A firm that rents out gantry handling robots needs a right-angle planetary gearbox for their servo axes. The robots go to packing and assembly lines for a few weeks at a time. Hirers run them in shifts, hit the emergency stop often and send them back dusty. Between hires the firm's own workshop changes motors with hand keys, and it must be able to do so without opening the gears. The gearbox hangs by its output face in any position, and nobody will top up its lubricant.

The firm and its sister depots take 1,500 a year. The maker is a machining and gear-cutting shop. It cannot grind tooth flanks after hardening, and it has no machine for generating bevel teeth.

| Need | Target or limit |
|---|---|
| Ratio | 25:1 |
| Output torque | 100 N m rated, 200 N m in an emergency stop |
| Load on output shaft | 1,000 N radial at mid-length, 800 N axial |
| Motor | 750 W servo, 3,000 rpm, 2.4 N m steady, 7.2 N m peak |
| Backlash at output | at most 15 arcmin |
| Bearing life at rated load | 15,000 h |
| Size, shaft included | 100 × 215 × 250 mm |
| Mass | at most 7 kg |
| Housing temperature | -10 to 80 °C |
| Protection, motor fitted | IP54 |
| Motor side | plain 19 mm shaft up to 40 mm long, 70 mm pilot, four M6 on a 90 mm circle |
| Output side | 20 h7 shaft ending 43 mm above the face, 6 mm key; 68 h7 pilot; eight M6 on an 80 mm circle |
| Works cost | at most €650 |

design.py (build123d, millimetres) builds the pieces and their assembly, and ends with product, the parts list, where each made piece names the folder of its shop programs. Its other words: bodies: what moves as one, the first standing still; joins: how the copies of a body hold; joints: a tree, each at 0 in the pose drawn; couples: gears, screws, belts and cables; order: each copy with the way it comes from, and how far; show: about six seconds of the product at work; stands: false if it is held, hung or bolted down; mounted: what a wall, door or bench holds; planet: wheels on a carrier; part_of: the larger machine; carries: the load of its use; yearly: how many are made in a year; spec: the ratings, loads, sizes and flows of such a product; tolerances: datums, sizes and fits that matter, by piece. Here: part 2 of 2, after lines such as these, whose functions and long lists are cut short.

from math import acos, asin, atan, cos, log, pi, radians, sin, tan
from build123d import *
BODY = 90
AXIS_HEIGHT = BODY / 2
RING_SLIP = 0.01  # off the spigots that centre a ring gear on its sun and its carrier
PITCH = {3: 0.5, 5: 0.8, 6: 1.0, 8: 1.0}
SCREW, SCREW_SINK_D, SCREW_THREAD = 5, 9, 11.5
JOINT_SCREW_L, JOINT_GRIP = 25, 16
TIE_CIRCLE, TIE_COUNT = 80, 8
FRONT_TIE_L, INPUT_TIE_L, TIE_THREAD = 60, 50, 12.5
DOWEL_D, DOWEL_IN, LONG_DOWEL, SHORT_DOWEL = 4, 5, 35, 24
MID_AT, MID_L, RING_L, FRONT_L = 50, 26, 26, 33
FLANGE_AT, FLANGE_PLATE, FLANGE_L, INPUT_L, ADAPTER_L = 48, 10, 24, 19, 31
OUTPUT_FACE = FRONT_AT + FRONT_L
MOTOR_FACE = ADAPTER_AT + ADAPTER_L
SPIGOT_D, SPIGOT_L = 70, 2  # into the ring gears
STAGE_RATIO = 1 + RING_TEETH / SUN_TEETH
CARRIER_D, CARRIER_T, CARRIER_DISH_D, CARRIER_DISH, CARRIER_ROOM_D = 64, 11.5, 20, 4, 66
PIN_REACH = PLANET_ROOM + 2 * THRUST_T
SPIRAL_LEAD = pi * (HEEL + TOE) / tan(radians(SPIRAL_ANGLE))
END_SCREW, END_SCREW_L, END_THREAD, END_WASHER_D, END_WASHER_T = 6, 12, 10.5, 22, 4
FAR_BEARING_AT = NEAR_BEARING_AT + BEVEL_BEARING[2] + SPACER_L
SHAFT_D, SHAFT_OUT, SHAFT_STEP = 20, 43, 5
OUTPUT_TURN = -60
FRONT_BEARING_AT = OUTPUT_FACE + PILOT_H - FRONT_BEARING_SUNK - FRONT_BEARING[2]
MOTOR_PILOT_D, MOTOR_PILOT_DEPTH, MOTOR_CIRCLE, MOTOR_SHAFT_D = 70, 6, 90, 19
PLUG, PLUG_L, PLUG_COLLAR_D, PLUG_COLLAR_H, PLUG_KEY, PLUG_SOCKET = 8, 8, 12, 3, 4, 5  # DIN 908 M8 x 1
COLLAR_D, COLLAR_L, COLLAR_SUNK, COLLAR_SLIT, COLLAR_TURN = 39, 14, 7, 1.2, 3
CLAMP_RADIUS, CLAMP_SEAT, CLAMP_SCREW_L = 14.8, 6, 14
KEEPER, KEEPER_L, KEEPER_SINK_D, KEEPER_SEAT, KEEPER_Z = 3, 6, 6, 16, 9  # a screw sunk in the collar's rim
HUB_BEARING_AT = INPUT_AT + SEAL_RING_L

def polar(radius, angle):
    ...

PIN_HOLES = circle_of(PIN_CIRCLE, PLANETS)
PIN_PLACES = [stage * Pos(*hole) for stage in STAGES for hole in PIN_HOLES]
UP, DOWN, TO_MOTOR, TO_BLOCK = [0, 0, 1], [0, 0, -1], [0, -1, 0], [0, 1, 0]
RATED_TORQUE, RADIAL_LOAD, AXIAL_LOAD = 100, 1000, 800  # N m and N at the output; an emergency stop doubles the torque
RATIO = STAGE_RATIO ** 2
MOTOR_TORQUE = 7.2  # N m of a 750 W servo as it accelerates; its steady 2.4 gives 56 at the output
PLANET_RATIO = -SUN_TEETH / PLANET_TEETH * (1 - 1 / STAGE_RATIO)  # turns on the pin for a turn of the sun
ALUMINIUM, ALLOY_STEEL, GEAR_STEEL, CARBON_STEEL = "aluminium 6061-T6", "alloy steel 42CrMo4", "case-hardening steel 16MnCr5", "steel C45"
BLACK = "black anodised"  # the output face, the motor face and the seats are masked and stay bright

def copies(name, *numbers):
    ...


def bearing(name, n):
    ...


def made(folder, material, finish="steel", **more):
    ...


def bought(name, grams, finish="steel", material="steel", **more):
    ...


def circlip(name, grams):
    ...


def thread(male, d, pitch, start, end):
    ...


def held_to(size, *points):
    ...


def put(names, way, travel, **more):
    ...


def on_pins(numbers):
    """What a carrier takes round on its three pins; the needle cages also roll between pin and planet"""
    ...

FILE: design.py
def planet_steps(numbers, way):
    return [put(copies(name, *(n + later for n in numbers)), way, 35) for name, later in
            (("Planet pin", 0), ("Thrust washer", 0), ("Needle cage", 0), ("Planet gear", 0), ("Thrust washer", len(PIN_PLACES)), ("Pin circlip", 0))]


FIRST, SECOND = (1, 2, 3), (4, 5, 6)

# It is sold without a motor: drive, brake, encoder and cables belong to the servo.
product = {
    "name": "Right-angle planetary gearbox, 90 mm frame, 25:1",
    "yearly": 1500,
    "pieces": {
        "Corner block": made("corner_block", ALUMINIUM, BLACK),
        "Intermediate housing": made("intermediate_housing", ALUMINIUM, BLACK),
        "Front housing": made("front_housing", ALUMINIUM, BLACK),
        "Input flange": made("input_flange", ALUMINIUM, BLACK),
        "Input housing": made("input_housing", ALUMINIUM, BLACK),
        "Motor adapter": made("motor_adapter", ALUMINIUM, BLACK),
        "Seal support ring": made("seal_ring", ALUMINIUM, "aluminium"),
        "Bevel shim": made("bevel_shim", "stainless steel 304", "stainless steel"),
        "Ring gear": made("ring_gear", ALLOY_STEEL, "nickel"),
        "Sun gear": made("sun", GEAR_STEEL),
        "Planet gear": made("planet", GEAR_STEEL),
        "Driving bevel gear": made("driving_bevel", GEAR_STEEL),
        "Driven bevel gear": made("driven_bevel", GEAR_STEEL),
        "Planet pin": made("planet_pin", "bearing steel 100Cr6"),
        "Output shaft": made("output_shaft", ALLOY_STEEL),
        "Input carrier": made("input_carrier", ALLOY_STEEL),
        "Transfer shaft": made("transfer_shaft", ALLOY_STEEL),
        "Input hub": made("input_hub", ALLOY_STEEL),
        "Clamp collar": made("clamp_collar", CARBON_STEEL, "nickel"),
        "Bevel spacer": made("bevel_spacer", CARBON_STEEL),
        "Output spacer": made("output_spacer", CARBON_STEEL),
        "End washer": made("end_washer", CARBON_STEEL),
        "Output bearing inner": bought("sealed angular contact ball bearing 7205 B-2RS 25x52x15", 42),  # its contact seals close the output
        "Output bearing outer": bought("sealed angular contact ball bearing 7205 B-2RS 25x52x15", 88),
        "Carrier bearing inner": bought("sealed angular contact ball bearing 7005 B-2RS 25x47x12", 26),
        "Carrier bearing outer": bought("sealed angular contact ball bearing 7005 B-2RS 25x47x12", 50),
        "Bevel bearing inner": bought("angular contact ball bearing 7204 B 20x47x14", 35),
        "Bevel bearing outer": bought("angular contact ball bearing 7204 B 20x47x14", 72),
        "Hub bearing inner": bought("ball bearing 6906-2RS C3 30x47x9", 16),
        "Hub bearing outer": bought("ball bearing 6906-2RS C3 30x47x9", 30),
        "Needle cage": bought("needle roller bearing cage K14x18x17", 8),
        "Thrust washer": bought("hardened thrust washer 14x20x0.5", 0.6),
        "Output shim": bought("shim ring 25x32x0.2", 0.5),
        "Inner hub shim": bought("shim ring 30x35x0.5", 1),
        "Outer hub shim": bought("shim ring DIN 988 37x47x0.5", 2.6),
        "Lip seal": bought("rotary shaft lip seal 20x30x5 NBR", 3, "black rubber", "rubber NBR"),
        "Creep ring": bought("O-ring 47x1.5 NBR", 0.35, "black rubber", "rubber NBR", flexible=True),
        "Output creep ring": bought("O-ring 52x1.5 NBR", 0.4, "black rubber", "rubber NBR", flexible=True),
        "Output circlip": circlip("DIN 471 25x1.2", 1.9),
        "Hub circlip": circlip("DIN 471 30x1.5", 3.3),
        "Pin circlip": circlip("DIN 471 14x1", 0.65),
        "Input bore circlip": circlip("DIN 472 47x1.75", 6.1),
        "Output key": bought("parallel key DIN 6885 A 6x6x25", 6.7, "blackened steel"),
        "Bevel key": bought("parallel key DIN 6885 A 5x5x12", 2.1),
        "Access plug": bought("hexagon socket screw plug DIN 908 M8x1", 4.8, "blackened steel",
                              threads=thread(True, PLUG, PITCH[PLUG], 0, -PLUG_L)),
        "Leg dowel": {"bought": f"ISO2338 {DOWEL_D}x{LONG_DOWEL}"},
        "Ring dowel": {"bought": f"ISO2338 {DOWEL_D}x{SHORT_DOWEL}"},
        "Leg screw": {"bought": f"ISO4762 M{SCREW}x{JOINT_SCREW_L}", "finish": "blackened steel"},
        "Adapter screw": {"bought": f"ISO4762 M{SCREW}x{JOINT_SCREW_L}", "finish": "blackened steel"},
        "Front tie screw": {"bought": f"ISO4762 M{SCREW}x{FRONT_TIE_L}", "finish": "blackened steel"},
        "Input tie screw": {"bought": f"ISO4762 M{SCREW}x{INPUT_TIE_L}", "finish": "blackened steel"},
        "Clamp screw": {"bought": f"ISO4762 M{SCREW}x{CLAMP_SCREW_L}", "finish": "blackened steel"},
        "Keeper screw": {"bought": f"ISO4762 M{KEEPER}x{KEEPER_L}", "finish": "blackened steel"},
        "End screw": {"bought": f"ISO4762 M{END_SCREW}x{END_SCREW_L}", "finish": "blackened steel"},
    },
    "bodies": {
        "housing": ["Corner block-1"],
        "hub": ["Input hub-1", "Clamp collar-1", "Clamp screw-1", "Keeper screw-1", "Hub circlip-1", "Inner hub shim-1", "Sun gear-1",
                *copies("Hub bearing inner", 1, 2)],
        "input carrier": ["Input carrier-1", "Driving bevel gear-1", "Bevel key-1", "End washer-1", "End screw-1", "Bevel spacer-1",
                          *copies("Bevel bearing inner", 1, 2), *on_pins(FIRST)],
        "transfer shaft": ["Transfer shaft-1", "Driven bevel gear-1", "Bevel key-2", "End washer-2", "End screw-2", "Bevel spacer-2",
                           "Sun gear-2", *copies("Bevel bearing inner", 3, 4)],
        "output shaft": ["Output shaft-1", "Output key-1", "Output spacer-1", "Output shim-1", "Output circlip-1", "Output bearing inner-1",
                         "Carrier bearing inner-1", *on_pins(SECOND)],
        **{f"planet {n}": [f"Planet gear-{n}"] for n in FIRST + SECOND},
    },
    "joins": [
        *[[f"Planet pin-{n}", "Input carrier-1" if n in FIRST else "Output shaft-1", "press"] for n in FIRST + SECOND],
        *[[ring, seat, "press"] for n in (1, 2) for ring, seat in zip(bearing("Hub", n), ("Input hub-1", "Input housing-1"))],
        *[[ring, seat, "press"] for n in (1, 2) for ring, seat in zip(bearing("Bevel", n), ("Input carrier-1", "Input flange-1"))],
        *[[ring, seat, "press"] for n in (3, 4) for ring, seat in zip(bearing("Bevel", n), ("Transfer shaft-1", "Intermediate housing-1"))],
        *[[ring, seat, "press"] for name in ("Carrier", "Output") for ring, seat in zip(bearing(name, 1), ("Output shaft-1", "Front housing-1"))],
        ["Sun gear-1", "Input hub-1", "press"],
        ["Sun gear-2", "Transfer shaft-1", "press"],
        ["Driving bevel gear-1", "Input carrier-1", "press"],
        ["Driven bevel gear-1", "Transfer shaft-1", "press"],
        ["Bevel key-1", "Input carrier-1", "press"],
        ["Bevel key-2", "Transfer shaft-1", "press"],
        ["Output key-1", "Output shaft-1", "press"],
        ["Leg dowel-1", "Corner block-1", "press"],  # the dowels are a light drive fit, m6 in H7, and are shut in at both ends
        ["Leg dowel-2", "Intermediate housing-1", "press"],
        *[[f"Ring dowel-{n}", f"Ring gear-{n}", "press"] for n in (1, 2)],
        ["Lip seal-1", "Seal support ring-1", "press"],
        *[[f"Creep ring-{n}", seat, "press"] for seat, numbers in
          (("Input housing-1", (1, 2)), ("Input flange-1", (3, 4)), ("Intermediate housing-1", (5, 6)), ("Front housing-1", (7,))) for n in numbers],
        ["Output creep ring-1", "Front housing-1", "press"],
        ["Clamp collar-1", "Input hub-1", "clamp"],  # its screw is tightened only with the motor's shaft in the bore
        # Glue is anaerobic compound: it locks the threads that turn, and shuts the way round the lip seal's ring
        ["Seal support ring-1", "Input housing-1", "glue"],
        *[[f"End screw-{n}", shaft, "glue"] for n, shaft in enumerate(("Input carrier-1", "Transfer shaft-1"), 1)],
        ["Keeper screw-1", "Clamp collar-1", "glue"],
        # The housings' screws take a thread lock that a key undoes, and their joint faces a sealant that carries no load
    ],
    "joints": [
        {"name": "input", "type": "hinge", "on": "housing", "moves": "hub", "at": [0, -HUB_BEARING_AT, AXIS_HEIGHT], "axis": TO_MOTOR},
        {"name": "input carrier", "type": "hinge", "on": "housing", "moves": "input carrier", "at": [0, -FAR_BEARING_AT, AXIS_HEIGHT], "axis": TO_MOTOR},
        {"name": "transfer", "type": "hinge", "on": "housing", "moves": "transfer shaft", "at": [0, 0, AXIS_HEIGHT + FAR_BEARING_AT], "axis": UP},
        {"name": "output", "type": "hinge", "on": "housing", "moves": "output shaft", "at": [0, 0, AXIS_HEIGHT + FRONT_BEARING_AT], "axis": UP},
        *[{"name": f"planet {n}", "type": "hinge", "on": "input carrier" if n in FIRST else "output shaft", "moves": f"planet {n}",
           "at": list((place * Pos(0, 0, -PIN_REACH / 2)).position), "axis": TO_MOTOR if n in FIRST else UP} for n, place in enumerate(PIN_PLACES, 1)],
    ],
    "couples": [  # each carrier turns because its planets also roll in the fixed ring gear
        *[{"follows": f"planet {n}", "drive": "input", "ratio": PLANET_RATIO, "between": [f"Planet gear-{n}", "Sun gear-1"], "planet": True} for n in FIRST],
        {"follows": "input carrier", "drive": "input", "ratio": 1 / STAGE_RATIO, "between": ["Planet gear-1", "Sun gear-1"], "planet": True},
        {"follows": "transfer", "drive": "input carrier", "ratio": -1, "between": ["Driven bevel gear-1", "Driving bevel gear-1"]},
        *[{"follows": f"planet {n}", "drive": "transfer", "ratio": PLANET_RATIO, "between": [f"Planet gear-{n}", "Sun gear-2"], "planet": True} for n in SECOND],
        {"follows": "output", "drive": "transfer", "ratio": 1 / STAGE_RATIO, "between": ["Planet gear-4", "Sun gear-2"], "planet": True},
    ],
    "order": [
        {"group": "transfer unit", "steps": [
            {"put": ["Intermediate housing-1"]},
            put("Leg dowel-2", UP, 40),
            put("Creep ring-5", DOWN, 35),
            put("Creep ring-6", UP, 35),
            put(bearing("Bevel", 4), UP, 35),
            {"group": "second sun", "steps": [{"put": ["Transfer shaft-1"]}, put("Sun gear-2", UP, 20)]},
            put("@second sun", UP, 70),
            put("Bevel spacer-2", DOWN, 40),
            put(bearing("Bevel", 3), DOWN, 35),
            put("Bevel key-2", [1, 0, 0], 45),
            put("Driven bevel gear-1", DOWN, 20),
            put("End washer-2", DOWN, 10),
            put("End screw-2", DOWN, 20)]},
        {"group": "bevel unit", "steps": [
            {"put": ["Input flange-1"]},
            put("Creep ring-3", TO_BLOCK, 35),
            put("Creep ring-4", TO_MOTOR, 35),
            put(bearing("Bevel", 2), TO_MOTOR, 30),
            {"group": "first carrier", "steps": [{"put": ["Input carrier-1"]}, *planet_steps(FIRST, TO_MOTOR)]},
            put("@first carrier", TO_MOTOR, 65),
            put("Bevel spacer-1", TO_BLOCK, 40),
            put(bearing("Bevel", 1), TO_BLOCK, 35),
            put("Bevel key-1", [1, 0, 0], 45),
            put("Driving bevel gear-1", TO_BLOCK, 20),
            put("End washer-1", TO_BLOCK, 10),
            put("End screw-1", TO_BLOCK, 20)]},
        {"group": "output unit", "steps": [
            {"put": ["Front housing-1"]},
            put("Creep ring-7", DOWN, 25),
            put("Output creep ring-1", UP, 20),
            put(bearing("Carrier", 1), DOWN, 25),
            {"group": "second carrier", "steps": [{"put": ["Output shaft-1"]}, *planet_steps(SECOND, DOWN)]},
            put("@second carrier", DOWN, 85),
            put("Output spacer-1", UP, 65),
            put(bearing("Output", 1), UP, 65),
            put("Output shim-1", UP, 50),
            put("Output circlip-1", UP, 50)]},
        {"group": "input unit", "steps": [
            {"put": ["Input housing-1"]},
            {"group": "seal", "steps": [{"put": ["Seal support ring-1"]}, put("Lip seal-1", TO_MOTOR, 15)]},
            put("@seal", TO_MOTOR, 40),
            put(copies("Creep ring", 1, 2), TO_MOTOR, 40),
            {"group": "hub", "steps": [
                {"put": ["Input hub-1"]},
                put("Sun gear-1", TO_BLOCK, 20),
                put(bearing("Hub", 2), TO_BLOCK, 55),
                put(["Inner hub shim-1", "Outer hub shim-1"], TO_BLOCK, 45),
                put(bearing("Hub", 1), TO_BLOCK, 45),
                put("Hub circlip-1", TO_BLOCK, 35)]},
            put("@hub", TO_MOTOR, 60),
            put("Input bore circlip-1", TO_MOTOR, 20)]},
        {"group": "output ring", "steps": [{"put": ["Ring gear-2"]}, put("Ring dowel-2", UP, 25)]},
        {"group": "input ring", "steps": [{"put": ["Ring gear-1"]}, put("Ring dowel-1", TO_MOTOR, 25)]},
        {"put": ["Corner block-1"]},
        put("Bevel shim-2", UP, 10),  # both shims are picked by the legs' measured mounting distances
        put("@transfer unit", UP, 50),
        put(copies("Leg screw", 5, 6, 7, 8), UP, 45),
        put("Bevel shim-1", TO_MOTOR, 10),
        put("@bevel unit", TO_MOTOR, 50, lead=-SPIRAL_LEAD, at=[0, 0, AXIS_HEIGHT]),  # the spiral teeth roll into mesh
        put("Leg dowel-1", TO_MOTOR, 60),
        put(copies("Leg screw", 1, 2, 3, 4), TO_MOTOR, 60),
        put("@output ring", UP, 30),  # each gear room is a third filled with synthetic grease before it is closed
        put("@output unit", UP, 40),
        put(copies("Front tie screw", *range(1, TIE_COUNT + 1)), UP, 75),
        put("@input ring", TO_MOTOR, 30),
        put("@input unit", TO_MOTOR, 40),
        put(copies("Input tie screw", *range(1, TIE_COUNT + 1)), TO_MOTOR, 60),
        put("Clamp collar-1", TO_MOTOR, 20),
        put("Clamp screw-1", [sin(radians(COLLAR_TURN)), 0, -cos(radians(COLLAR_TURN))], 30),
        put("Keeper screw-1", [-sin(radians(COLLAR_TURN)), 0, cos(radians(COLLAR_TURN))], 15),
        put("Motor adapter-1", TO_MOTOR, 35),
        put(copies("Adapter screw", 1, 2, 3, 4), TO_MOTOR, 45),
        put("Access plug-1", UP, 15),
        put("Output key-1", [*polar(1, radians(OUTPUT_TURN)), 0], 15),
    ],
    "show": [{"move": {"input": turn * RATIO}, "seconds": seconds} for turn, seconds in ((90, 2.5), (180, 2.5), (120, 2))],
    "carries": [{"on": ["Output shaft-1"], "newtons": RADIAL_LOAD, "way": [1, 0, 0]}, {"on": ["Output shaft-1"], "newtons": AXIAL_LOAD}],
    "tolerances": {
        **{name: held_to("H6", *((*hole, CARRIER_T / 2) for hole in PIN_HOLES)) for name in ("Input carrier", "Output shaft")},
        # No member floats, so the spigots in the ring gears' H7 registers are held to 70 h6: js6 on the size as drawn.
        **{name: held_to("js6", ((SPIGOT_D - RING_SLIP) / 2, 0, start + SPIGOT_L / 2)) for name, start in
           (("Intermediate housing", MID_L), ("Input flange", FLANGE_L), ("Front housing", -SPIGOT_L), ("Input housing", -SPIGOT_L))},
    },
    "stands": False,
    "mounted": ["Front housing-1"],
    "part_of": "servo axis of a robot",
    "spec": {
        "size": [BODY, MOTOR_FACE + BODY / 2, AXIS_HEIGHT + OUTPUT_FACE + SHAFT_OUT],
        "grams": 5300,
        "ip": 54,  # with the motor on
        "mates": [["Motor adapter-1", f"PCD {MOTOR_CIRCLE}"], ["Front housing-1", f"PCD {TIE_CIRCLE}"]],
        "work": [{"drive": "input", "by": "motor", "out": "output", "travel": 360 / RATIO, "newtons": 1000 * RATED_TORQUE, "rated": 1000 * MOTOR_TORQUE}],
        "loads": [{"joint": "output", "newton_metres": RATED_TORQUE}],
    },
}
